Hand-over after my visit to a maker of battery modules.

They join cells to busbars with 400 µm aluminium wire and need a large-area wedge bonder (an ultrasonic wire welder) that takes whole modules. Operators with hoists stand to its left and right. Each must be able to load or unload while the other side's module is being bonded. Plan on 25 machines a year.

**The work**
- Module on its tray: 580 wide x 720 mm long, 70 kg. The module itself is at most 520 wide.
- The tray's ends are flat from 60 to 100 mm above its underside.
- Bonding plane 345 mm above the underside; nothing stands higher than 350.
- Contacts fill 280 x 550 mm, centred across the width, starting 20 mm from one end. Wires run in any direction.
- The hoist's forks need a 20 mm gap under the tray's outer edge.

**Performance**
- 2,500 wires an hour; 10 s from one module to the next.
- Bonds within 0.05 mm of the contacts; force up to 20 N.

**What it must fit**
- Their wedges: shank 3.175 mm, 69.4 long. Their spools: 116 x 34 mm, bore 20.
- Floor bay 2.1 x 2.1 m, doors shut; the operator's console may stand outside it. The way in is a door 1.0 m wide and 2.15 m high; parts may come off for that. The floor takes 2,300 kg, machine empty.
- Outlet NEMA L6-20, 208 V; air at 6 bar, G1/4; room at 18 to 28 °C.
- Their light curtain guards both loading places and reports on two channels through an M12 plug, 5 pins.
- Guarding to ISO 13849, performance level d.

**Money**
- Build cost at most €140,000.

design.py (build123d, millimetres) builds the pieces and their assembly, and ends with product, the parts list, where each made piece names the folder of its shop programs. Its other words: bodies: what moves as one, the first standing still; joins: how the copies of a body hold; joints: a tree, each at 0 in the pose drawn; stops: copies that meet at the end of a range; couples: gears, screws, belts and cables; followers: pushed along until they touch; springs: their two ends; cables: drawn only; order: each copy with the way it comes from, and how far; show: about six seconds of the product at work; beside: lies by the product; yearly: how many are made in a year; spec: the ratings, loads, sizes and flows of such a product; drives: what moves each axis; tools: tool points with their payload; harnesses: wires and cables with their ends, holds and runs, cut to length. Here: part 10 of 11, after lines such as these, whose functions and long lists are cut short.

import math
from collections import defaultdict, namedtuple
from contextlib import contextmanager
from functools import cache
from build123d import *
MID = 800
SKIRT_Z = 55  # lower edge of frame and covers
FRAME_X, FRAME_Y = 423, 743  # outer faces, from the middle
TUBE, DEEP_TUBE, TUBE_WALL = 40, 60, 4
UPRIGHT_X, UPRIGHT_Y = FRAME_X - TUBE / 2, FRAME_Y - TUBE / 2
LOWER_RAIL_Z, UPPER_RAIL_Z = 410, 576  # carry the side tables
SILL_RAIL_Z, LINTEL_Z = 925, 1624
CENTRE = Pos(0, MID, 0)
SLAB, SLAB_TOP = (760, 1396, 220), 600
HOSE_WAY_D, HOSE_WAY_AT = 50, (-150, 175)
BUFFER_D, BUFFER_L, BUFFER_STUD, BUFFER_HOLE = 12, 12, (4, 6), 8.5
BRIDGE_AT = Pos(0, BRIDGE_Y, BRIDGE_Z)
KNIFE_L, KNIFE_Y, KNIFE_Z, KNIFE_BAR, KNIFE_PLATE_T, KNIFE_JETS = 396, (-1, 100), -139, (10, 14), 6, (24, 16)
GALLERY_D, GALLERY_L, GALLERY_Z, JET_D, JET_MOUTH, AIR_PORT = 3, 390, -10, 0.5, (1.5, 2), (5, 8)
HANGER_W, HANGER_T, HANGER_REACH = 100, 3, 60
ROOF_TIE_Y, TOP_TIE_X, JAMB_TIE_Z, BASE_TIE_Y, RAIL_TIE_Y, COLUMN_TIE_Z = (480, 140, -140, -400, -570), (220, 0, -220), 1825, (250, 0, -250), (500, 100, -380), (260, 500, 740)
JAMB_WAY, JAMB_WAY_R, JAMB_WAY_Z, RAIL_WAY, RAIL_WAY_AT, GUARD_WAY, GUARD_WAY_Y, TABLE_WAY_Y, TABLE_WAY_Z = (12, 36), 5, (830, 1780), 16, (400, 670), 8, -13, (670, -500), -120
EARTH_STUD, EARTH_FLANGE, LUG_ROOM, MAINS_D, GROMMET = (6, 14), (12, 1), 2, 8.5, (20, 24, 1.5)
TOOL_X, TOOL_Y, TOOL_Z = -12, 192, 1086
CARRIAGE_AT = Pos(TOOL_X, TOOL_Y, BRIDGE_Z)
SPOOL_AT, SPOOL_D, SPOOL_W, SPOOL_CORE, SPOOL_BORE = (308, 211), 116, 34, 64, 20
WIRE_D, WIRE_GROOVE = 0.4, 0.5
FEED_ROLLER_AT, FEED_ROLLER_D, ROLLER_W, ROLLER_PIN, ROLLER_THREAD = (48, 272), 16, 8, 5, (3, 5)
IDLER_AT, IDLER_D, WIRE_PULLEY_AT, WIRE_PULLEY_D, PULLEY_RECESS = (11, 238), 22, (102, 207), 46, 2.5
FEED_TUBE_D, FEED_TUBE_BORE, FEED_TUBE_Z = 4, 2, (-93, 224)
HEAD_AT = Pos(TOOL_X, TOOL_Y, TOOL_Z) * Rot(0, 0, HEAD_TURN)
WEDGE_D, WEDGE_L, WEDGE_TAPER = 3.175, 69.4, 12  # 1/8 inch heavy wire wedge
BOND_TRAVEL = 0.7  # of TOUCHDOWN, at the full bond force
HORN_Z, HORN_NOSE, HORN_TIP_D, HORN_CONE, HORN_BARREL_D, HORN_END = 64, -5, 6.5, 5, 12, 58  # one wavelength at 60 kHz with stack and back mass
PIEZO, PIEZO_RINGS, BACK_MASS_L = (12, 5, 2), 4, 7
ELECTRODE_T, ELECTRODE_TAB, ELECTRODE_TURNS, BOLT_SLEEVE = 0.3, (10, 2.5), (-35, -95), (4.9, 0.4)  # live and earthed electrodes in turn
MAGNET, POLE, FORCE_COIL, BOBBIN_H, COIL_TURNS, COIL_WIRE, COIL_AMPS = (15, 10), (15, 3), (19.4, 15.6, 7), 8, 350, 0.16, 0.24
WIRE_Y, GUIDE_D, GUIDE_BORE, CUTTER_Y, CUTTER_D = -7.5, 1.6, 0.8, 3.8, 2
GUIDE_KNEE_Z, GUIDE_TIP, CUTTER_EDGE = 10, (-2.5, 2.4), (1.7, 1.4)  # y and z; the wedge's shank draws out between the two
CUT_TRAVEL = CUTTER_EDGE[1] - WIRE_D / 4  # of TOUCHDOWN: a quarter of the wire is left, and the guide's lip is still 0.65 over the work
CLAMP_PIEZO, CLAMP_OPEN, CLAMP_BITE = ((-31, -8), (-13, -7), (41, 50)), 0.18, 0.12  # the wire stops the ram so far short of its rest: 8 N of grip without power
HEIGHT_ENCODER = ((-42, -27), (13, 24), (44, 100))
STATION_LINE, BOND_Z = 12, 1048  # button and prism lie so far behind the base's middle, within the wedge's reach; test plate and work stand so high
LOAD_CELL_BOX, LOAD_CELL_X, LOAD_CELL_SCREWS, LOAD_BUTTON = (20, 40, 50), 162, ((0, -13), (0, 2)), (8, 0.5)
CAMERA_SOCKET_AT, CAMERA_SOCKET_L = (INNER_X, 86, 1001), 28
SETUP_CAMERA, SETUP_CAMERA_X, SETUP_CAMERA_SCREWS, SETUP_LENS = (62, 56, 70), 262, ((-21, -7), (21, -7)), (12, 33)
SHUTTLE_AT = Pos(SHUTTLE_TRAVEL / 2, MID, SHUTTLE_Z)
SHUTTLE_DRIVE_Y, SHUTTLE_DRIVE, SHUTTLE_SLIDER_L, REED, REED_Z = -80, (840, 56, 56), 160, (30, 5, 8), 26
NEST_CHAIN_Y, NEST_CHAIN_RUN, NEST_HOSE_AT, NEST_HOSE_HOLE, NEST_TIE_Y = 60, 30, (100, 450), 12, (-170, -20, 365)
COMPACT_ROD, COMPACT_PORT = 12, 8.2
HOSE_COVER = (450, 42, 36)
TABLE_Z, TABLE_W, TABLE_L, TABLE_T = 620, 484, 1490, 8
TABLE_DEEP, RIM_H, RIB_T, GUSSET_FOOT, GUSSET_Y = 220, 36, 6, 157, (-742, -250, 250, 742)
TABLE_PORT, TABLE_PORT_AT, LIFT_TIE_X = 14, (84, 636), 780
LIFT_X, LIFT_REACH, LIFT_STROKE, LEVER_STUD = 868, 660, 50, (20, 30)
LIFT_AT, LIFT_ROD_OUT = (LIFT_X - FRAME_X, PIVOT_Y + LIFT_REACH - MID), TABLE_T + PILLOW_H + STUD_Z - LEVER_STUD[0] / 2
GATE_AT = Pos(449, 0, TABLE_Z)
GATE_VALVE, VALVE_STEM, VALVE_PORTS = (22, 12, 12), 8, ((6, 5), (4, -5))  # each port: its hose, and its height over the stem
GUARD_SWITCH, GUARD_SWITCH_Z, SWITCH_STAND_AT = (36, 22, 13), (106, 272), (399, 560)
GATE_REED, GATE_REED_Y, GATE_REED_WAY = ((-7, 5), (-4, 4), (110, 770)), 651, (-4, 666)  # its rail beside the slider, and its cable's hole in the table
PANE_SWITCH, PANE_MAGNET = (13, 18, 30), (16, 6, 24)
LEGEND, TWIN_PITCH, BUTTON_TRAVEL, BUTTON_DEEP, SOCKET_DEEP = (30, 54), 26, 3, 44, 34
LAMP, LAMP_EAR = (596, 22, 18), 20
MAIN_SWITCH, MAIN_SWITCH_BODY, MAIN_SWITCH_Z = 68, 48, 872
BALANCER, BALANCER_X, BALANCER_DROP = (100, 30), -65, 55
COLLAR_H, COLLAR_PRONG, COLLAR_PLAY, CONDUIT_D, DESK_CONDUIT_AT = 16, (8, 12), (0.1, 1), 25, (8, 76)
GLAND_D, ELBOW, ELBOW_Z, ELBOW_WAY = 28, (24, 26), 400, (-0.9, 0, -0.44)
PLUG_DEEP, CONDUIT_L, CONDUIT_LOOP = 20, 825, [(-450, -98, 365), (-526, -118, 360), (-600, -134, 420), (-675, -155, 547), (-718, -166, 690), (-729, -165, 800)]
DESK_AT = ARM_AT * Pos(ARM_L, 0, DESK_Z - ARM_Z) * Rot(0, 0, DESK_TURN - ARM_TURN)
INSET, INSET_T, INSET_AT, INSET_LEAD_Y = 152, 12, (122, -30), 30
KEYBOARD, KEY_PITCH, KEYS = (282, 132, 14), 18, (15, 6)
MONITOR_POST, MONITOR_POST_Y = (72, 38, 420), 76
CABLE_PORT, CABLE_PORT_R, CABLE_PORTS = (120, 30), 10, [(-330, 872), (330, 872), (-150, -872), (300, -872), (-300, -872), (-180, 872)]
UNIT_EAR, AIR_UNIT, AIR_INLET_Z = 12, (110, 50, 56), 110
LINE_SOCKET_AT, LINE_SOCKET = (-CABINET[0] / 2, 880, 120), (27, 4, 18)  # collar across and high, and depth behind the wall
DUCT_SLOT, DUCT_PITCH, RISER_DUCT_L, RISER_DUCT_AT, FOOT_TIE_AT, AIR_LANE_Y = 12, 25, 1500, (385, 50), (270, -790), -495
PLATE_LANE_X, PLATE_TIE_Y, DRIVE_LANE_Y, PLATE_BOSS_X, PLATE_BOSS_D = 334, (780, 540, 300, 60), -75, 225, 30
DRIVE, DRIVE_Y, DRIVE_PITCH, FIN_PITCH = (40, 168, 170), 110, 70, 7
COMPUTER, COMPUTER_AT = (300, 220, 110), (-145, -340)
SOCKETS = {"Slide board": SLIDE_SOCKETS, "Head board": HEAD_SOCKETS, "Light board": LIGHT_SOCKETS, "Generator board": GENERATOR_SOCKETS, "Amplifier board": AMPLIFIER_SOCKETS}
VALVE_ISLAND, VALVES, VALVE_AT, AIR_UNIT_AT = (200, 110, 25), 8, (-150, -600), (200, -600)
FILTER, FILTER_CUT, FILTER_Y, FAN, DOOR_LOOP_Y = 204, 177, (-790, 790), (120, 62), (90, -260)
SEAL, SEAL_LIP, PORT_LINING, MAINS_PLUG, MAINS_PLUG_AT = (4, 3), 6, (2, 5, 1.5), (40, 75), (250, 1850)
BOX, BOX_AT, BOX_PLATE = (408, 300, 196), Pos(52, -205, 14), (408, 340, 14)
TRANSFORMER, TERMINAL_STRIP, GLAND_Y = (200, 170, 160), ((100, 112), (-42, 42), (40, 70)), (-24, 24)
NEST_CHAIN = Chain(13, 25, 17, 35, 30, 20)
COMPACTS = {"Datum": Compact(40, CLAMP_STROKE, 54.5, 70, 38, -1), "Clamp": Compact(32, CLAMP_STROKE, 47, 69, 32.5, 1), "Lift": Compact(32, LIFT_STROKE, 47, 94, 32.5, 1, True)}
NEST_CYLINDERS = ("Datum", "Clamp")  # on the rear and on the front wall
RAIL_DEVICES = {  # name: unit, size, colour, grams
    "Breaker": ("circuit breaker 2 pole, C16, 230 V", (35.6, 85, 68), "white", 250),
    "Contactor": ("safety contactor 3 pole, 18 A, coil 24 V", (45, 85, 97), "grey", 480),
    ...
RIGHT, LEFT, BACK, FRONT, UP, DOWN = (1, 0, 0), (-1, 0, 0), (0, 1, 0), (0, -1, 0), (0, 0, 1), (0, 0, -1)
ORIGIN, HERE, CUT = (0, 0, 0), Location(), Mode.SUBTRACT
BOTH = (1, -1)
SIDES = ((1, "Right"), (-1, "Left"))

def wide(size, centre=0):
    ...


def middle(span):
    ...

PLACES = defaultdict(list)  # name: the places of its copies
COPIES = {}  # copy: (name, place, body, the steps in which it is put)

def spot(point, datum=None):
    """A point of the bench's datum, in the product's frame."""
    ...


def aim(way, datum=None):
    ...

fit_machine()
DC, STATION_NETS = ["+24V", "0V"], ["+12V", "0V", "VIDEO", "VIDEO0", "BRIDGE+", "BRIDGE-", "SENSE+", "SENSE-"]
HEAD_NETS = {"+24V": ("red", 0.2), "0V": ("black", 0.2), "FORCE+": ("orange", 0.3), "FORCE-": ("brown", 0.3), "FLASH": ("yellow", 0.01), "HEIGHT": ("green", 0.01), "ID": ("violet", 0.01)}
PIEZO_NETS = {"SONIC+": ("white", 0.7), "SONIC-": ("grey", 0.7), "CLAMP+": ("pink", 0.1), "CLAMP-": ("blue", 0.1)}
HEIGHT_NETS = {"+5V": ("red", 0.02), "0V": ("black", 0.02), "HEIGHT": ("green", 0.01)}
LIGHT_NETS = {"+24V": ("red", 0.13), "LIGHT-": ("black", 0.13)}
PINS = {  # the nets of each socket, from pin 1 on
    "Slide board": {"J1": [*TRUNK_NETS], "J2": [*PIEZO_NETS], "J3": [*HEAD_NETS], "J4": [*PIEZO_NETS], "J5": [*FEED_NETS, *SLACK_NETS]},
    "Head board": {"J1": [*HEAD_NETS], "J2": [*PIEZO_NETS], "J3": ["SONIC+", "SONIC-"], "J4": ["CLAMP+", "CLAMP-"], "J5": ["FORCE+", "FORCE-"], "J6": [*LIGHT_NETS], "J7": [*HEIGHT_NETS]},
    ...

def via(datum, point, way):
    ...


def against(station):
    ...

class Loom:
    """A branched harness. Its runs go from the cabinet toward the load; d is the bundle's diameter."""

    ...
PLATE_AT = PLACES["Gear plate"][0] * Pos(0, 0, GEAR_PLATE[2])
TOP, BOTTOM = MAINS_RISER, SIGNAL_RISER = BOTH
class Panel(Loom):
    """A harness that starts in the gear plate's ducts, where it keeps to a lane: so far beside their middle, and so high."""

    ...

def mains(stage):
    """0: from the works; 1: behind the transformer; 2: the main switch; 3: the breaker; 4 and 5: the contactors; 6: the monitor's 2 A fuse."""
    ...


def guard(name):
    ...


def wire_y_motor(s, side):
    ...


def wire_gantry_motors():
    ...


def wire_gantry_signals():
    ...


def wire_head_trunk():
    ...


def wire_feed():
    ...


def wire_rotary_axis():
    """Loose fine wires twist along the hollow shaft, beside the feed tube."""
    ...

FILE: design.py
def wire_bond_head():
    loom = Loom("Bond head", "@bond head", 1.4)
    plugs = {ref: loom.socket("Head board", ref) for ref in ("J3", "J4", "J5", "J6", "J7")}
    nets = {ref: {net: {**HEAD_NETS, **PIEZO_NETS, **LIGHT_NETS, **HEIGHT_NETS}[net] for net in PINS["Head board"][ref]} for ref in plugs}
    tags = [loom.end(f"electrode {k}", f"Electrode-{k}", "solder", (ELECTRODE_TAB[0], 0, ELECTRODE_T / 2), RIGHT) for k in range(1, PIEZO_RINGS + 1)]
    loads = {
        "J4": (loom.end("clamp", "Clamp actuator-1", "lead", (CLAMP_PIEZO[0][0] + 2, CLAMP_PIEZO[1][1], 43), BACK), ((-39, 34, 53), DOWN), ((-26, 22, 41), FRONT)),
        "J5": (loom.end("coil", "Force coil-1", "lead", (*polar(FORCE_COIL[0] / 2, 110), 0.5), (0, 1, -0.3)), ((-35, 29, 64), (0, -0.6, -0.8)), ((-25, 21, 56), FRONT)),
        "J6": (loom.socket("Light board", "J1"), ((-37, 59, 52), DOWN), ((-8, 54, 38), (1, -0.3, 0)), ((18, 32, 49), (0.1, -1, 0.4)), ((17.5, 11, 56), FRONT)),
        "J7": (loom.end("height", "Height encoder-1", "lead", (-39, HEIGHT_ENCODER[1][1], 86), BACK), ((-41, 33, 81), DOWN)),
    }
    for ref, (load, *points) in loads.items():
        loom.run(plugs[ref], *[via(HEAD_AT, *point) for point in points], load, slack=0.08)
        loom.leads("AWG30", plugs[ref], load, nets[ref])
    for k, (net, wire) in enumerate(nets["J3"].items()):  # every second electrode is linked, so that the rings lie in parallel
        loom.run(plugs["J3"], via(HEAD_AT, (-39, 48 + k, 54 - k), DOWN), via(HEAD_AT, (-24 + 8 * k, HORN_END + 2 + 2 * k, 49 - 4 * k), RIGHT), tags[k + 2], slack=0.06)
        loom.run(tags[k + 2], tags[k], slack=0.5)
        loom.leads("AWG30", plugs["J3"], tags[k + 2], {net: wire})
        loom.leads("AWG30", tags[k + 2], tags[k], {net: wire})


def wire_station():
    loom = Loom("Set-up station", "Sill strip-1", 5)
    socket = loom.end("socket", "Camera socket-1", "M12 8", (0, 0, CAMERA_SOCKET_L), UP, nets=STATION_NETS)
    cell = loom.end("load cell", "Load cell-1", "mould", (0, -LOAD_CELL_BOX[1] / 2, 22), FRONT, nets=STATION_NETS)
    onward = loom.end("onward", "Load cell-1", "mould", (0, -LOAD_CELL_BOX[1] / 2, 8), FRONT, nets=STATION_NETS[:4])
    camera = loom.end("camera", "Set-up camera-1", "lead", (-20, -SETUP_CAMERA[1] / 2, 8), FRONT, nets=STATION_NETS[:4])
    loom.run(socket, via(HERE, (215, 92, 974), LEFT), cell)
    loom.multicore("0.14 screened cable grey", 5, 0.2, socket, cell)
    loom.run(onward, camera)
    loom.multicore("0.08 screened cable black", 3.2, 0.2, onward, camera)


def wire_box():
    loom = Loom("Mains cord", "Transformer-1", MAINS_D)
    works = loom.end("plug", "Mains plug-1", "mould", ORIGIN, DOWN, nets=mains(0), after="Mains plug-1")
    primary = loom.end("primary", "Transformer-1", "ferrule", (TERMINAL_STRIP[0][1], GLAND_Y[0], middle(TERMINAL_STRIP[2])), RIGHT, BACK, mains(0), pitch=10)
    loom.run(primary, loom.hold("gland", via(PLACES["Cable gland"][0], (0, 0, 5), UP), by="Cable gland-1"), via(HERE, (385, -90, 5), BACK), *[via(HERE, (MAINS_PLUG_AT[0], y, 5), BACK) for y in (250, 1700)], works, slack=0)
    loom.multicore("2.5 flexible cable black", MAINS_D, 9, works, primary)
    loom = Loom("Box earth", "@box lid", 4)
    core = loom.end("earth terminal", "Transformer-1", "ferrule", (middle(TERMINAL_STRIP[0]), 0, TERMINAL_STRIP[2][1]), UP, nets=["PE"])
    wall, lid = loom.lug("Box"), loom.lug("Box lid")
    loom.run(core, via(BOX_AT, (110, 60, 146), BACK), wall)
    loom.run(wall, via(BOX_AT, (60, 118, 175), (-1, 0, 0.4)), lid, slack=0.1)
    loom.singles(2.5, 0, core, wall, lid)


def wire_mains():
    """From the transformer up the column to the main switch, and back along the floor to the cabinet's terminals."""
    loom = Panel("Mains", MAINS_D, MAINS_RISER, (4, 12))
    inlet = loom.terminal("Terminals-1", TOP, 65, mains(2))
    secondary = loom.end("secondary", "Transformer-1", "ferrule", (TERMINAL_STRIP[0][1], GLAND_Y[1], middle(TERMINAL_STRIP[2])), RIGHT, BACK, mains(1), pitch=10)
    line, load = (loom.end(name, "Main switch-1", "ferrule", (0, -MAIN_SWITCH_BODY / 2, z), FRONT, RIGHT, mains(stage), pitch=6) for name, z, stage in (("line", -25, 1), ("load", -45, 2)))
    column = [loom.tie("column", k, d=1.7 * MAINS_D) for k in range(len(COLUMN_TIE_Z))]
    loom.run(loom.gather(BOTTOM, -650), *loom.to_column("mains", 310), via(HERE, (-350, -8, 180), UP), *column, cover="ties")
    loom.run(secondary, loom.hold("gland", via(PLACES["Cable gland"][1], (0, 0, 5), UP), by="Cable gland-2"), via(HERE, (350, -30, 30), BACK),
             *[loom.tie("feeder", k) for k in range(len(TOP_TIE_X))], via(HERE, (-325, 34, 125), (-0.7, -0.3, 0.7)), via(HERE, (-343, 8, 195), (0, -0.3, 1)), column[0])
    for end in (line, load):
        loom.run(column[-1], end)
    loom.multicore("2.5 flexible cable black", MAINS_D, 9, secondary, line)
    loom.multicore("2.5 flexible cable black", MAINS_D, 9, load, inlet)
    loom = Loom("Column earth", "Main switch-1", 4)  # earths the wrist strap's socket, and through its bush the column
    terminal = loom.end("earth terminal", "Main switch-1", "ferrule", (0, MAIN_SWITCH_BODY / 2, -35), BACK, nets=["PE"])
    socket = loom.end("bonding point", "Earth socket-1", "solder", (0, 0, -10), DOWN, nets=["PE"])
    loom.run(terminal, socket)
    loom.singles(2.5, 0, terminal, socket)


def wire_power():
    """Breaker, two contactors in series, and on to the drives; the 24 V supply stays on when the contactors drop."""
    loom = Panel("Power", 5, MAINS_RISER, (1, 27))
    at = loom.terminal
    loom.singles(2.5, 9, at("Terminals-1", BOTTOM, 65, mains(2)[:2]), at("Breaker-1", BOTTOM, 0, mains(2)[:2]))
    loom.singles(2.5, 9, at("Breaker-1", TOP, 0, mains(3)[:2]), at("Contactor-2", TOP, 0, mains(3)[:2]), at("Terminals-1", TOP, 15, mains(3)[:2]))
    loom.singles(2.5, 6, *[at(f"Contactor-{k}", BOTTOM, 10, mains(4)[:2]) for k in (2, 1)])
    loom.singles(2.5, 6, at("Contactor-1", TOP, -10, mains(5)[:2]), at("Terminals-1", TOP, 40, mains(5)[:2]))
    loom.singles(2.5, 2.5, at("Terminals-1", BOTTOM, 40, mains(3)), at("Power supply-1", BOTTOM, 10, mains(3)))
    loom.singles(2.5, 5, at("Terminals-1", BOTTOM, 15, mains(5)), *[at(f"Servo drive-{k}", TOP, 0, mains(5), z=45) for k in range(5, 0, -1)])
    earths = [at("Terminals-1", TOP, x, ["PE"]) for x in (-35, -60)]
    foot, wall, frame = loom.gather(BOTTOM, -675), loom.lug("Cabinet"), loom.lug("Leg brace")
    loom.run(foot, wall)
    loom.run(foot, via(PLATE_AT, (325, CABLE_PORTS[3][1] + 35, 25), FRONT), via(PLATE_AT, (325, CABLE_PORTS[3][1], -10), DOWN), frame)
    for terminal, lug in zip(earths, (wall, frame)):
        loom.singles(4, 0, terminal, lug)


def wire_control():
    """24 V goes through fuse terminals to each unit: 4 A, and 6.3 A for the generator. The safety relay holds contactors, dump valve, ultrasound and the drives' torque."""
    loom = Panel("Control", 8, SIGNAL_RISER, (1, 14))
    at, coils, valves = loom.terminal, ["COIL", "0V", "MIRROR.1", "MIRROR.2"], [*DC, *[f"VALVE.{k + 1}" for k in range(2 * VALVES)], *[f"{switch}.{k}" for switch in ("REED", "GATE", "LEVER") for k in (1, 2)]]
    loom.singles(4, 16, at("Power supply-1", TOP, -15, DC), at("Terminals-2", TOP, -50, DC))
    for x, unit, offset, amps in ((-50, "Controller-1", -12, 2), (-30, "Safety relay-1", 0, 1)):
        loom.singles(0.75, amps, at("Terminals-2", BOTTOM, x, DC), at(unit, BOTTOM, offset, DC))
    loom.singles(0.75, 2.5, at("Terminals-2", BOTTOM, 50, DC), loom.board_terminal("Amplifier board", "J1", BOTTOM))
    loom.singles(1.5, 4.6, at("Terminals-2", BOTTOM, 70, DC), loom.board_terminal("Generator board", "J1", TOP))
    loom.singles(1.5, 3.8, at("Terminals-2", BOTTOM, -15, DC), at("Computer-1", TOP, -118, DC, "pluggable 5.08 2"))
    drives = [at(f"Servo drive-{k}", TOP, 0, guard("torque"), "pluggable 3.81 4") for k in range(1, 6)]
    loom.singles(0.5, 1, at("Terminals-2", BOTTOM, 2, DC), *drives)
    loom.singles(0.5, 0.1, at("Safety relay-1", BOTTOM, 0, guard("torque")[2:], z=35), drives[0])
    loom.singles(0.5, 0.1, drives[-1], loom.board_terminal("Generator board", "J4", TOP))
    loom.singles(0.5, 0.4, at("Safety relay-1", TOP, 0, coils), *[at(f"Contactor-{k}", BOTTOM, -10, coils) for k in (1, 2)])
    release, outputs = at("Safety relay-1", TOP, 0, ["DUMP", "0V"], z=34), at("Controller-1", BOTTOM, 28, valves, "D-sub 25", 66)
    first = loom.gather(BOTTOM, AIR_LANE_Y + 45)
    dump = loom.end("dump valve", "Air unit-1", "M8 3", (-AIR_UNIT[0] / 2 + 12, AIR_UNIT[1] / 2, 14), BACK, nets=["DUMP", "0V"])
    island = loom.end("valve island", "Valve island-1", "D-sub 25", (-VALVE_ISLAND[0] / 2, 0, 14), LEFT, BACK, valves)
    loom.run(first, via(PLATE_AT, (-PLATE_LANE_X, AIR_LANE_Y, 16), RIGHT), *[loom.tie("dump valve", k, d=4) for k in (0, 1)], dump)
    loom.run(first, loom.in_riser(VALVE_AT[1] + 50, BOTTOM), island)
    loom.multicore("0.34 cable yellow", 4, 0.2, release, dump)
    loom.multicore("0.14 cable grey", 8, 0.3, outputs, island)


def wire_fieldbus():
    """Each end is a board's socket, or a place on a unit."""
    top, drive_top = COMPUTER[1] / 2, DRIVE[1] / 2
    patches = [(("Computer-1", (125, -top, 60)), ("Generator board", "J3"), []),
               (("Computer-1", (5, top, 98)), ("Servo drive-1", (0, -drive_top, 130)), []),
               *[((f"Servo drive-{k}", (0, drive_top, 140)), (f"Servo drive-{k + 1}", (0, drive_top, 115)), []) for k in range(1, 5)],
               (("Servo drive-5", (0, drive_top, 140)), ("Amplifier board", "J3"), [((168, 300, 62), DOWN)]),
               (("Amplifier board", "J2"), ("Controller-1", (55, -RAIL_DEVICES["Controller"][1][1] / 2, 30)), [((105, 300, 50), LEFT), ((-80, 302, 55), LEFT)])]
    for number, (*sockets, points) in enumerate(patches, 1):
        loom = Loom(f"Fieldbus {number}", "@gear plate", 4)
        a, b = (loom.socket(unit, at) if unit in SOCKETS else loom.end(unit, unit, "RJ45", at, (0, at[1], 0)) for unit, at in sockets)
        loom.run(a, *[via(PLATE_AT, *point) for point in points], b)
        loom.cable("Cat6 patch cable green", 4, a, b)


def wire_cabinet_door():
    """Crosses the hinges along their axis."""
    loom = Panel("Cabinet door", 6, SIGNAL_RISER, (-10, 39), "@cabinet door")
    supply = loom.terminal("Terminals-2", BOTTOM, 27, [*DC, "PE"])
    fans, door = [loom.end(f"fan {k}", f"Filter fan-{k}", "pluggable 5.08 2", (-FAN[0] / 2, 0, -36), LEFT, BACK, DC) for k in (1, 2)], loom.tie("door")
    loom.run(loom.gather(BOTTOM, 200), loom.tie("door post"), cover="spiral")
    loom.run(loom.tie("door post"), door, slack=0.06, cover="spiral")
    loom.run(door, loom.lug("Cabinet door"))
    loom.run(door, loom.tie("door", 2), fans[0])
    loom.run(door, *[against(loom.tie("door", k)) for k in (1, 0)], fans[1])
    loom.singles(2.5, 0, supply, loom.lug("Cabinet door"))
    for fan in fans:
        loom.singles(0.5, 0.5, supply, fan)

def wire_header():
    """Along the right roof rail to the controls, and down inside the jamb to the set-up station and the door's switch."""
    loom = Panel("Header", 14.5, SIGNAL_RISER, (6, 43))
    at, tower_nets, lamp_nets = loom.terminal, ["RED", "AMBER", "0V", "GREEN"], ["LAMP+", "LAMP-"]
    roof, top = [loom.tie("roof", k) for k in range(len(ROOF_TIE_Y))], [loom.tie("top", k, d=10.5) for k in range(len(TOP_TIE_X))]
    right, left = loom.tie("Right jamb", d=8.5), loom.tie("Left jamb", d=9)
    for copy, hold, unit, x, nets in (("Key switch-1", roof[-1], "Controller-1", -38, ["+24V", "SETUP"]), ("Start body-1", right, "Controller-1", -12, ["+24V", "ON", "OFF"]),
                                      ("Stop body-1", right, "Safety relay-1", 0, ["STOP.11", "STOP.12", "STOP.21", "STOP.22"])):
        contacts = loom.end(copy, copy, "ferrule", (0, 0, -BUTTON_DEEP), DOWN, RIGHT, nets, pitch=4)
        loom.run(hold, contacts)
        loom.multicore("0.25 cable grey", 4, 0.05, at(unit, TOP, x, nets), contacts)
    for k in (1, 2):
        socket = loom.end(f"data socket {k}", f"Data socket-{k}", "USB-A", (0, 0, -SOCKET_DEEP), DOWN)
        loom.run(left, socket)
        loom.cable("USB cable", 4, at("Computer-1", TOP, -118 + 25 * k, by="USB-A"), socket)
    tower = loom.end("tower", "Tower base-1", "M12 4", ORIGIN, DOWN, nets=tower_nets, after="Tower base-1")
    loom.run(top[-1], via(HERE, (-325, 130, 1848), LEFT), tower)
    loom.multicore("0.25 cable grey", 4, 0.2, at("Controller-1", TOP, 12, tower_nets), tower)
    dimmer = loom.end("dimmer", "Lamp knob-1", "lead", (0, 0, -10), DOWN, nets=[*DC, *lamp_nets])
    lamp = loom.end("work lamp", "Work lamp-1", "M8 3", (20 - LAMP[0] / 2, LAMP[1] / 2, -LAMP[2] / 2), BACK, nets=lamp_nets)
    loom.run(left, dimmer)
    loom.run(dimmer, via(HERE, (-360, 125, 1710), (0.2, 0.5, -1)), via(HERE, (-325, 150, 1620), (1, 0, -0.6)), lamp)
    loom.multicore("0.34 cable grey", 4, 0.5, at("Terminals-2", TOP, -25, DC), dimmer)
    loom.multicore("0.34 cable grey", 4, 0.5, dimmer, lamp)
    jamb = Pos(UPRIGHT_X, MID - UPRIGHT_Y, 0)
    fork = loom.hold("jamb fork", via(jamb, (0, 0, CAMERA_SOCKET_AT[2] + 100), DOWN))
    station = loom.end("station", "Camera socket-1", "solder", Vector(CAMERA_SOCKET_AT) + (6, 0, 0), (0.6, 0, 1), nets=STATION_NETS, datum=HERE)
    switch = loom.end("door switch", "Guard switch-5", "M8 4", (GUARD_SWITCH[0] / 2, 0, GUARD_SWITCH[2] / 2), RIGHT, nets=guard("door"))
    loom.run(roof[-1], via(jamb, (-26, 85, JAMB_WAY_Z[1] + 85), (0.2, -0.8, -1)), via(jamb, (0, 18, JAMB_WAY_Z[1]), (0, -0.7, -1)), via(jamb, (0, 0, JAMB_WAY_Z[1] - 60), DOWN), fork)
    loom.run(fork, station)
    loom.run(fork, via(jamb, (0, 0, JAMB_WAY_Z[0] + 25), DOWN), via(jamb, (-25, 0, JAMB_WAY_Z[0]), LEFT), loom.tie("sill", d=4), switch)
    loom.multicore("0.14 screened cable grey", 5, 0.2, loom.threaded_first(at("Computer-1", TOP, -40, STATION_NETS, "D-sub 9", 72)), station)
    loom.multicore("0.14 cable yellow", 4, 0.1, at("Safety relay-1", TOP, 0, guard("door"), z=56), switch)
    panes = [loom.end(f"pane switch {k}", f"Pane switch-{k}", "lead", (0, PANE_SWITCH[1], -10), BACK, nets=guard("window")) for k in (1, 2)]
    for hold, pane in zip((left, right), panes):
        loom.run(hold, pane)
    for pair in ((at("Safety relay-1", TOP, 0, guard("window"), z=50), panes[1]), panes):  # in series
        loom.multicore("0.08 cable yellow", 3, 0.1, *pair)
    line = loom.end("line guard", "Line socket-1", "ferrule", (0, 0, -LINE_SOCKET[2]), DOWN, RIGHT, guard("line"), pitch=4, after="Line socket-1")
    loom.multicore("0.25 cable yellow", 4, 0.3, at("Safety relay-1", TOP, 0, guard("line"), z=19), line)
    riser, port = loom.gather(TOP, 775), CABLE_PORTS[5]
    loom.run(riser, via(PLATE_AT, (-358, 845, 88), (0, 0.7, 0.7)), line)
    loom.run(riser, via(PLATE_AT, (-300, port[1], 45), RIGHT), via(PLATE_AT, (*port, -8), DOWN), loom.tie("top port"), *roof, cover="ties")
    loom.run(roof[-1], right)
    loom.run(roof[-1], *top, via(HERE, (-335, 104, 1876), (-0.8, -0.2, -0.6)), left, cover="ties")


def wire_console():
    feed = Panel("Console feed", 11.5, MAINS_RISER, (-4, 48))
    sources = (feed.terminal("Computer-1", TOP, 35, by="HDMI", z=70), feed.terminal("Computer-1", TOP, 62, by="USB-A", z=70), feed.terminal("Terminals-1", TOP, -10, mains(6)))
    socket = feed.end("socket", "Conduit elbow-1", "solder", (0, 0, -13), DOWN, nets=mains(6))
    feed.run(feed.gather(BOTTOM, -650), *feed.to_column("console", 345), via(HERE, (-385, -5, 220), UP), via(HERE, (-375, 0, ELBOW_Z - 50), UP), socket, cover="ties")
    feed.console_cables(*[(source, socket) for source in sources])

    conduit = Loom("Console", "Monitor-1", CONDUIT_D)
    pair = (conduit.end("elbow", "Conduit elbow-1", "mould", (ELBOW[1], 0, ELBOW[0]), RIGHT, nets=mains(6)), conduit.end("plug", "Conduit plug-1", "mould", (0, 0, ELBOW[1]), UP, nets=mains(6)))
    conduit.runs.append({"via": ["elbow", CONDUIT_L, *map(list, CONDUIT_LOOP), "plug"], "cover": "conduit 17"})
    conduit.console_cables(pair, pair, pair)

    desk = Loom("Desk", "Keyboard-1", 10)
    plug, top = desk.end("plug", "Conduit plug-1", "solder", (0, 0, -PLUG_DEEP), DOWN, nets=mains(6)), desk.hold("post", via(DESK_AT, (0, MONITOR_POST_Y, MONITOR_POST[2]), UP))
    picture, supply = (desk.end(by, "Monitor-1", by, (x, 0, -40), BACK, RIGHT, mains(6), after="Monitor-1") for by, x in (("HDMI", 100), ("C13", -100)))
    desk.run(plug, top)
    for s, end in zip(BOTH, (picture, supply)):
        desk.run(top, via(DESK_AT, (s * 90, MONITOR_POST_Y + 50, MONITOR_POST[2] - 20), DOWN), end)

    def inset_plug(loom, copy, x):
        return loom.end(copy, copy, "PicoBlade 4", (x, INSET_LEAD_Y - INSET_AT[1], -INSET_T), DOWN, BACK)

    hub = inset_plug(desk, "Keypad-1", -7)
    desk.run(plug, via(DESK_AT, (-50, 62, -40), (-1, -0.3, 0)), hub)
    desk.console_cables((plug, picture), (plug, hub), (plug, supply))
    ball, keys = Loom("Trackball", "Keyboard-1", 3.5), Loom("Keyboard", "Keyboard-1", 3.5)
    for loom, *way in ((ball, inset_plug(ball, "Keypad-1", 7), *[via(DESK_AT, (x, INSET_LEAD_Y, -38), RIGHT) for x in wide(180)], inset_plug(ball, "Trackball-1", 0)),
                       (keys, inset_plug(keys, "Keypad-1", 0), via(DESK_AT, (-95, 40, -52), RIGHT), via(DESK_AT, (20, 25, -60), (1, -0.6, 0)),
                        keys.end("keyboard", "Keyboard-1", "lead", (60, KEYBOARD[1] / 2, KEYBOARD[2] / 2), BACK))):
        loom.run(*way)
        loom.cable("USB cable", 3.5, way[0], way[-1])


def pipe_air_supply():
    for name, a, b in (("Air inlet", ("Air inlet-1", (0, 0, -13), DOWN), ("Air unit-1", (AIR_UNIT[0] / 2, 0, AIR_UNIT[2] / 2), RIGHT)),
                       ("Air main", ("Air unit-1", (-AIR_UNIT[0] / 2, 0, AIR_UNIT[2] / 2), LEFT), ("Valve island-1", (VALVE_ISLAND[0] / 2, 0, 14), RIGHT))):
        loom = Loom(name, "Air inlet-1", 8)
        ends = [loom.end(copy, copy, "fitting", *port) for copy, *port in (a, b)]
        loom.run(*ends)
        loom.cable("PU hose 8x6 blue", 8, *ends)


def pipe_tables():
    """On each side three hoses, the guard switches' cable and those of two reed switches rise through the lower table rail."""
    loom = Panel("Tables", 7, SIGNAL_RISER, (-8, 52))
    relay = {s: loom.terminal("Safety relay-1", BOTTOM, 0, guard(side), z=50 + 6 * s) for s, side in SIDES}
    riser = loom.gather(BOTTOM, -650)
    for k, (s, side) in enumerate(SIDES, 1):
        foot, port = loom.tie(f"{side} foot", d=12), (-s * FOOT_TIE_AT[0], CABLE_PORTS[3][1])
        fork = loom.hold(f"{side} fork", via(CENTRE, (s * RAIL_WAY_AT[0], RAIL_WAY_AT[1], LOWER_RAIL_Z + DEEP_TUBE / 2 + 5), UP))
        holes = [via(CENTRE, (s * (FRAME_X + RIB_T / 2), y, TABLE_Z + TABLE_WAY_Z), (s, 0, 0)) for y in TABLE_WAY_Y]
        loom.run(riser, *([] if s > 0 else [via(PLATE_AT, (-300, FOOT_TIE_AT[1] + 50, 45), RIGHT), via(PLATE_AT, (-70, FOOT_TIE_AT[1] + 50, 40), RIGHT), loom.tie("across", d=4),
                                            via(PLATE_AT, (FOOT_TIE_AT[0] - 50, FOOT_TIE_AT[1] + 50, 6), RIGHT)]), foot, slack=0.003)
        loom.run(foot, via(PLATE_AT, (port[0], port[1] + 32, 18), FRONT), via(PLATE_AT, (*port, -14), DOWN), loom.tie(f"{side} upright", d=12),
                 via(CENTRE, (s * 380, RAIL_WAY_AT[1] + 10, 320), (s * 0.3, -0.3, 1)), via(CENTRE, (s * RAIL_WAY_AT[0], RAIL_WAY_AT[1], LOWER_RAIL_Z - DEEP_TUBE / 2), UP), fork, cover="ties")
        gate, pilot = (loom.end(f"{side} gate {hose}", f"Holding valve-{k}", "fitting", (x, 0, VALVE_STEM + GATE_VALVE[2]), UP) for hose, x in VALVE_PORTS)
        lift = loom.end(f"{side} lever", f"Lift cylinder-{k}", "fitting", (COMPACTS["Lift"].side / 2 + 14, 0, COMPACT_PORT - COMPACTS["Lift"].long), RIGHT)
        table = loom.hold(f"{side} table", via(CENTRE, (s * (FRAME_X + TABLE_PORT_AT[0]), TABLE_PORT_AT[1], TABLE_Z), UP))
        back, under = loom.hold(f"{side} table back", holes[0]), loom.hold(f"{side} lift fork", via(CENTRE, (s * LIFT_X, LIFT_AT[1] - 130, 520), BACK))
        loom.run(fork, back, table)
        loom.run(table, gate)
        loom.run(table, pilot)
        loom.run(fork, via(CENTRE, (s * RAIL_WAY_AT[0], RAIL_WAY_AT[1] - 50, 480), FRONT), *[loom.tie(f"{side} rail", n, d=6, after="Work lamp-1") for n in range(len(RAIL_TIE_Y))], holes[1],
                 loom.tie(f"{side} lift", d=6), via(CENTRE, (s * LIFT_X, TABLE_WAY_Y[1] + 130, 515), BACK), under, lift)
        inputs = loom.end(f"{side} sensor inputs", "Valve island-1", "M8 3", (VALVE_ISLAND[0] / 2 - 8, -VALVE_ISLAND[1] / 2, 13 + 6 * s), FRONT, nets=["+24V", f"GATE.{k}", f"LEVER.{k}"])
        gate_up = loom.end(f"{side} gate up", f"Gate reed switch-{k}", "M8 3", (*map(middle, GATE_REED[:2]), GATE_REED[2][0]), DOWN, nets=["+24V", f"GATE.{k}"], fitted_in_place=True)
        lever_down = loom.end(f"{side} lever down", f"Lift cylinder-{k}", "M8 3", (0, (REED[1] - COMPACTS["Lift"].side) / 2, -COMPACTS["Lift"].long), DOWN, nets=["+24V", f"LEVER.{k}"], fitted_in_place=True)
        loom.run(inputs, foot)
        loom.run(back, via(CENTRE, (s * (GATE_AT.position.X + GATE_REED_WAY[0]), GATE_REED_WAY[1], TABLE_Z - TABLE_T), UP), gate_up)
        loom.run(under, via(HERE, lever_down.at + (0, -24, -24), BACK), lever_down)
        for reed in (gate_up, lever_down):
            loom.multicore("0.14 cable black", 2.6, 0.01, inputs, reed)
        for outlet, load, hose, d in (((2 + 2 * k, 1), gate, "6x4", 6), ((2 + 2 * k, 0), pilot, "4x2.5", 4), ((3 + 2 * k, 1), lift, "6x4", 6)):
            loom.run(loom.valve_port(*outlet), foot)
            loom.cable(f"PU hose {hose} blue", d, loom.valve_port(*outlet), load)
        switch = loom.end(f"{side} switch", f"Guard switch-{2 * k - 1}", "M8 4", (0, -GUARD_SWITCH[1] / 2, GUARD_SWITCH[2] / 2), FRONT, nets=guard(side), fitted_in_place=True, after=f"Guard switch-{2 * k}")
        loom.run(fork, *[via(CENTRE, (s * SWITCH_STAND_AT[0], SWITCH_STAND_AT[1] + GUARD_WAY_Y, z), UP) for z in (UPPER_RAIL_Z - TUBE / 2, TABLE_Z + HANGER_T)], switch)
        loom.multicore("0.14 cable yellow", 4, 0.1, relay[s], switch)
        link = Loom(f"{side} gate switches", f"Guard switch-{2 * k}", 4)  # the two lie in parallel: gate or bulkhead shuts this side
        leads = (((-s * GUARD_SWITCH[0] / 2, 0), (-s, 0, 0)), ((0, -GUARD_SWITCH[1] / 2), FRONT))
        pair = [link.end(f"switch {n}", f"Guard switch-{n}", "lead", (*at, GUARD_SWITCH[2] / 2), out, nets=guard(side)) for n, (at, out) in enumerate(leads, 2 * k - 1)]
        link.run(pair[0], via(CENTRE, (s * (SWITCH_STAND_AT[0] - 34), SWITCH_STAND_AT[1] - GUARD_SWITCH[2] / 2, TABLE_Z + GUARD_SWITCH_Z[0] + 40), UP), pair[1])
        link.multicore("0.14 cable yellow", 4, 0.1, *pair)


def pipe_air_knife():
    loom = Loom("Air knife", "@gear plate", 6)
    valve, knife = loom.valve_port(0, 0), loom.end("knife", "Air knife-1", "fitting", (KNIFE_L / 2, 0, GALLERY_Z), RIGHT)
    saddle = loom.to_bridge("Right", 1, valve, *[loom.tie("air", k) for k in (2, 1, 0)])
    loom.run(saddle, via(BRIDGE_AT, (318, 166, 14), LEFT), via(BRIDGE_AT, (286, 145, -16), (0, -0.6, -0.8)), loom.tie("cheek"), via(BRIDGE_AT, (275, 66, -95), (-0.3, -0.45, -0.8)), knife)
    loom.cable("PU hose 6x4 white", 6, valve, knife)


def pipe_shuttle():
    """Two hoses to the shuttle's cylinder, and one through the nest chain to each wall's clamp."""
    loom = Loom("Shuttle air", "@gear plate", 14)
    first, deck = loom.tie("valves"), loom.tie("deck", d=9.6)
    fork = loom.hold("fork", via(CENTRE, (*HOSE_WAY_AT, SLAB_TOP), UP))
    loom.run(first, via(PLATE_AT, (VALVE_AT[0], -840, 18), FRONT), via(PLATE_AT, (*CABLE_PORTS[2], -14), DOWN), loom.tie("slab", 1), loom.tie("slab", 0),
             via(CENTRE, (HOSE_WAY_AT[0], HOSE_WAY_AT[1] + 45, SLAB_TOP - SLAB[2] - 30), FRONT), via(CENTRE, (*HOSE_WAY_AT, SLAB_TOP - SLAB[2] + 15), UP), fork, deck, cover="ties")
    loom.run(fork, loom.tie("deck end", d=12), cover="ties")
    for port in (0, 1):
        valve = loom.valve_port(1, port)
        cylinder = loom.end(f"shuttle port {port + 1}", "Shuttle cylinder-1", "fitting", (28 - SHUTTLE_DRIVE[0] / 2, SHUTTLE_DRIVE[1] / 2, 14 + 24 * port), BACK)
        loom.run(valve, first)
        loom.run(loom.tie("deck end", d=12), cylinder)
        loom.cable("PU hose 6x4 blue", 6, valve, cylinder)
    inputs = loom.end("sensor inputs", "Valve island-1", "M8 3", (-VALVE_ISLAND[0] / 2 + 8, -VALVE_ISLAND[1] / 2, 14), FRONT, nets=["+24V", "REED.1", "REED.2"])
    loom.run(inputs, first)
    for k, x in enumerate(wide(8, 74 - SHUTTLE_DRIVE[0] / 2), 1):
        reed = loom.end(f"reed switch {k}", "Shuttle cylinder-1", "lead", (x, SHUTTLE_DRIVE[1] / 2, REED_Z), BACK, nets=["+24V", f"REED.{k}"])
        loom.run(loom.tie("deck end", d=12), reed)
        loom.multicore("0.14 cable grey", 2.6, 0.01, inputs, reed)
    carrier = loom.chain(NEST_CHAIN, deck, loom.tie("shuttle", d=9.6), PLACES["Nest chain"][0].position)
    for k, (sx, sy) in enumerate((sx, sy) for sx in (-1, 1) for sy in BOTH):
        kind = NEST_CYLINDERS[k % 2]
        valve, size, pair = loom.valve_port(2 + k // 2, k % 2), COMPACTS[kind], [f"{kind} cylinder-{k // 2 * 2 + n}" for n in (1, 2)]
        tee = loom.end(f"clamp {k + 1}", pair[sx != sy], "fitting", (size.side / 2 + 8, -6 * sx * sy, COMPACT_PORT - size.long), (0, -sx * sy, 0))
        turn = [via(SHUTTLE_AT, (-25, NEST_CHAIN_Y + sy * 55, -10), RIGHT)] if sx > 0 else []
        ties = [loom.tie("nest", sx, n, d=4) for n in ((2,) if sy > 0 else (1, 0))]
        loom.run(valve, first, slack=0)
        loom.run(carrier, *turn, *ties, via(SHUTTLE_AT, (sx * NEST_HOSE_AT[0], sy * (NEST_HOSE_AT[1] - 22), -20), (0, sy, 0)), via(SHUTTLE_AT, (sx * NEST_HOSE_AT[0], sy * NEST_HOSE_AT[1], 2), UP), tee)
        loom.cable("PU hose 4x2.5 blue", 4, valve, tee)
        link = Loom(f"Clamp air {k + 1}", f"Hose cover-{k + 1}", 6)  # from cylinder to cylinder, under the hose cover
        a, b = (link.end(copy, copy, "fitting", (size.side / 2 + 14, 0, COMPACT_PORT - size.long), RIGHT) for copy in pair)
        mouths = [via(PLACES["Hose cover"][k], (x, HOSE_COVER[1] - 14, -14), RIGHT) for x in wide(HOSE_COVER[0] - 20)]
        link.run(a, mouths[0], *[link.tie(f"Hose cover-{k + 1}", n) for n in (0, 1)], mouths[1], b)
        link.cable("PU hose 6x4 blue", 6, a, b)


for s, side in SIDES:
    wire_y_motor(s, side)
for lay in (wire_gantry_motors, wire_gantry_signals, wire_head_trunk, wire_feed, wire_rotary_axis, wire_bond_head, wire_station, wire_box, wire_mains, wire_power, wire_control,
            wire_fieldbus, wire_cabinet_door, wire_header, wire_console, pipe_air_supply, pipe_air_knife, pipe_shuttle, pipe_tables):
    lay()

CORD_AT = (BALANCER_X + BALANCER[0] / 2, MID - UPRIGHT_Y)
BALANCER_Z = SILL_RAIL_Z - TUBE / 2 - BALANCER_DROP
DOOR_CORD = [["front door", [*CORD_AT, SKIRT_Z + TUBE + BUFFER_L + HANGER_T], list(UP)], ["frame", [*CORD_AT, BALANCER_Z], list(UP)], ["balancer", [BALANCER_X, CORD_AT[1], BALANCER_Z], list(BACK)]]
BOND_WIRE = [[body, spot((0, y, z), datum), aim(Vector(0, *way).normalized(), datum)] for body, datum, y, z, way in (
    ("carriage", CARRIAGE_AT, SPOOL_AT[0], SPOOL_AT[1] + SPOOL_CORE / 2, (-1, 0)),
    ("z slide", CARRIAGE_AT, WIRE_PULLEY_AT[0], WIRE_PULLEY_AT[1] + WIRE_PULLEY_D / 2 - 1.5, (-1, 0)),
    ("z slide", CARRIAGE_AT, FEED_ROLLER_AT[0] + FEED_ROLLER_D / 2, FEED_ROLLER_AT[1] + 3, (-1, 2)),
    ("z slide", CARRIAGE_AT, FEED_ROLLER_AT[0], FEED_ROLLER_AT[1] + (FEED_ROLLER_D + WIRE_D) / 2, (-1, 0)),
    ("z slide", CARRIAGE_AT, 0, IDLER_AT[1], (0, -1)),
    ("z slide", CARRIAGE_AT, 0, FEED_TUBE_Z[0], (0, -1)),
    ("head", HEAD_AT, WIRE_Y, WEDGE_L, (0, -1)),
    ("head", HEAD_AT, WIRE_Y, GUIDE_KNEE_Z + 6, (0, -1)),
    ("head", HEAD_AT, *GUIDE_TIP, (3, -4)),
    ("head", HEAD_AT, 0.5, 0, (1, 0)))]

KNIFE_AT = PLACES["Air knife"][0]

BODIES = {"frame": []}
for copy_name, (_, _, body_name, _) in COPIES.items():
    BODIES.setdefault(body_name, []).append(copy_name)

BOND, LOOP = {"z axis": BOND_Z - TOOL_Z - BOND_TRAVEL, "touchdown": BOND_TRAVEL, "wire clamp": 0}, {"z axis": 0, "touchdown": 0, "wire clamp": CLAMP_OPEN}
NOTCH = {"z axis": BOND_Z - TOOL_Z - CUT_TRAVEL, "touchdown": CUT_TRAVEL}

product = {
    "name": "Large-area heavy wire wedge bonder",
    "yearly": 25,
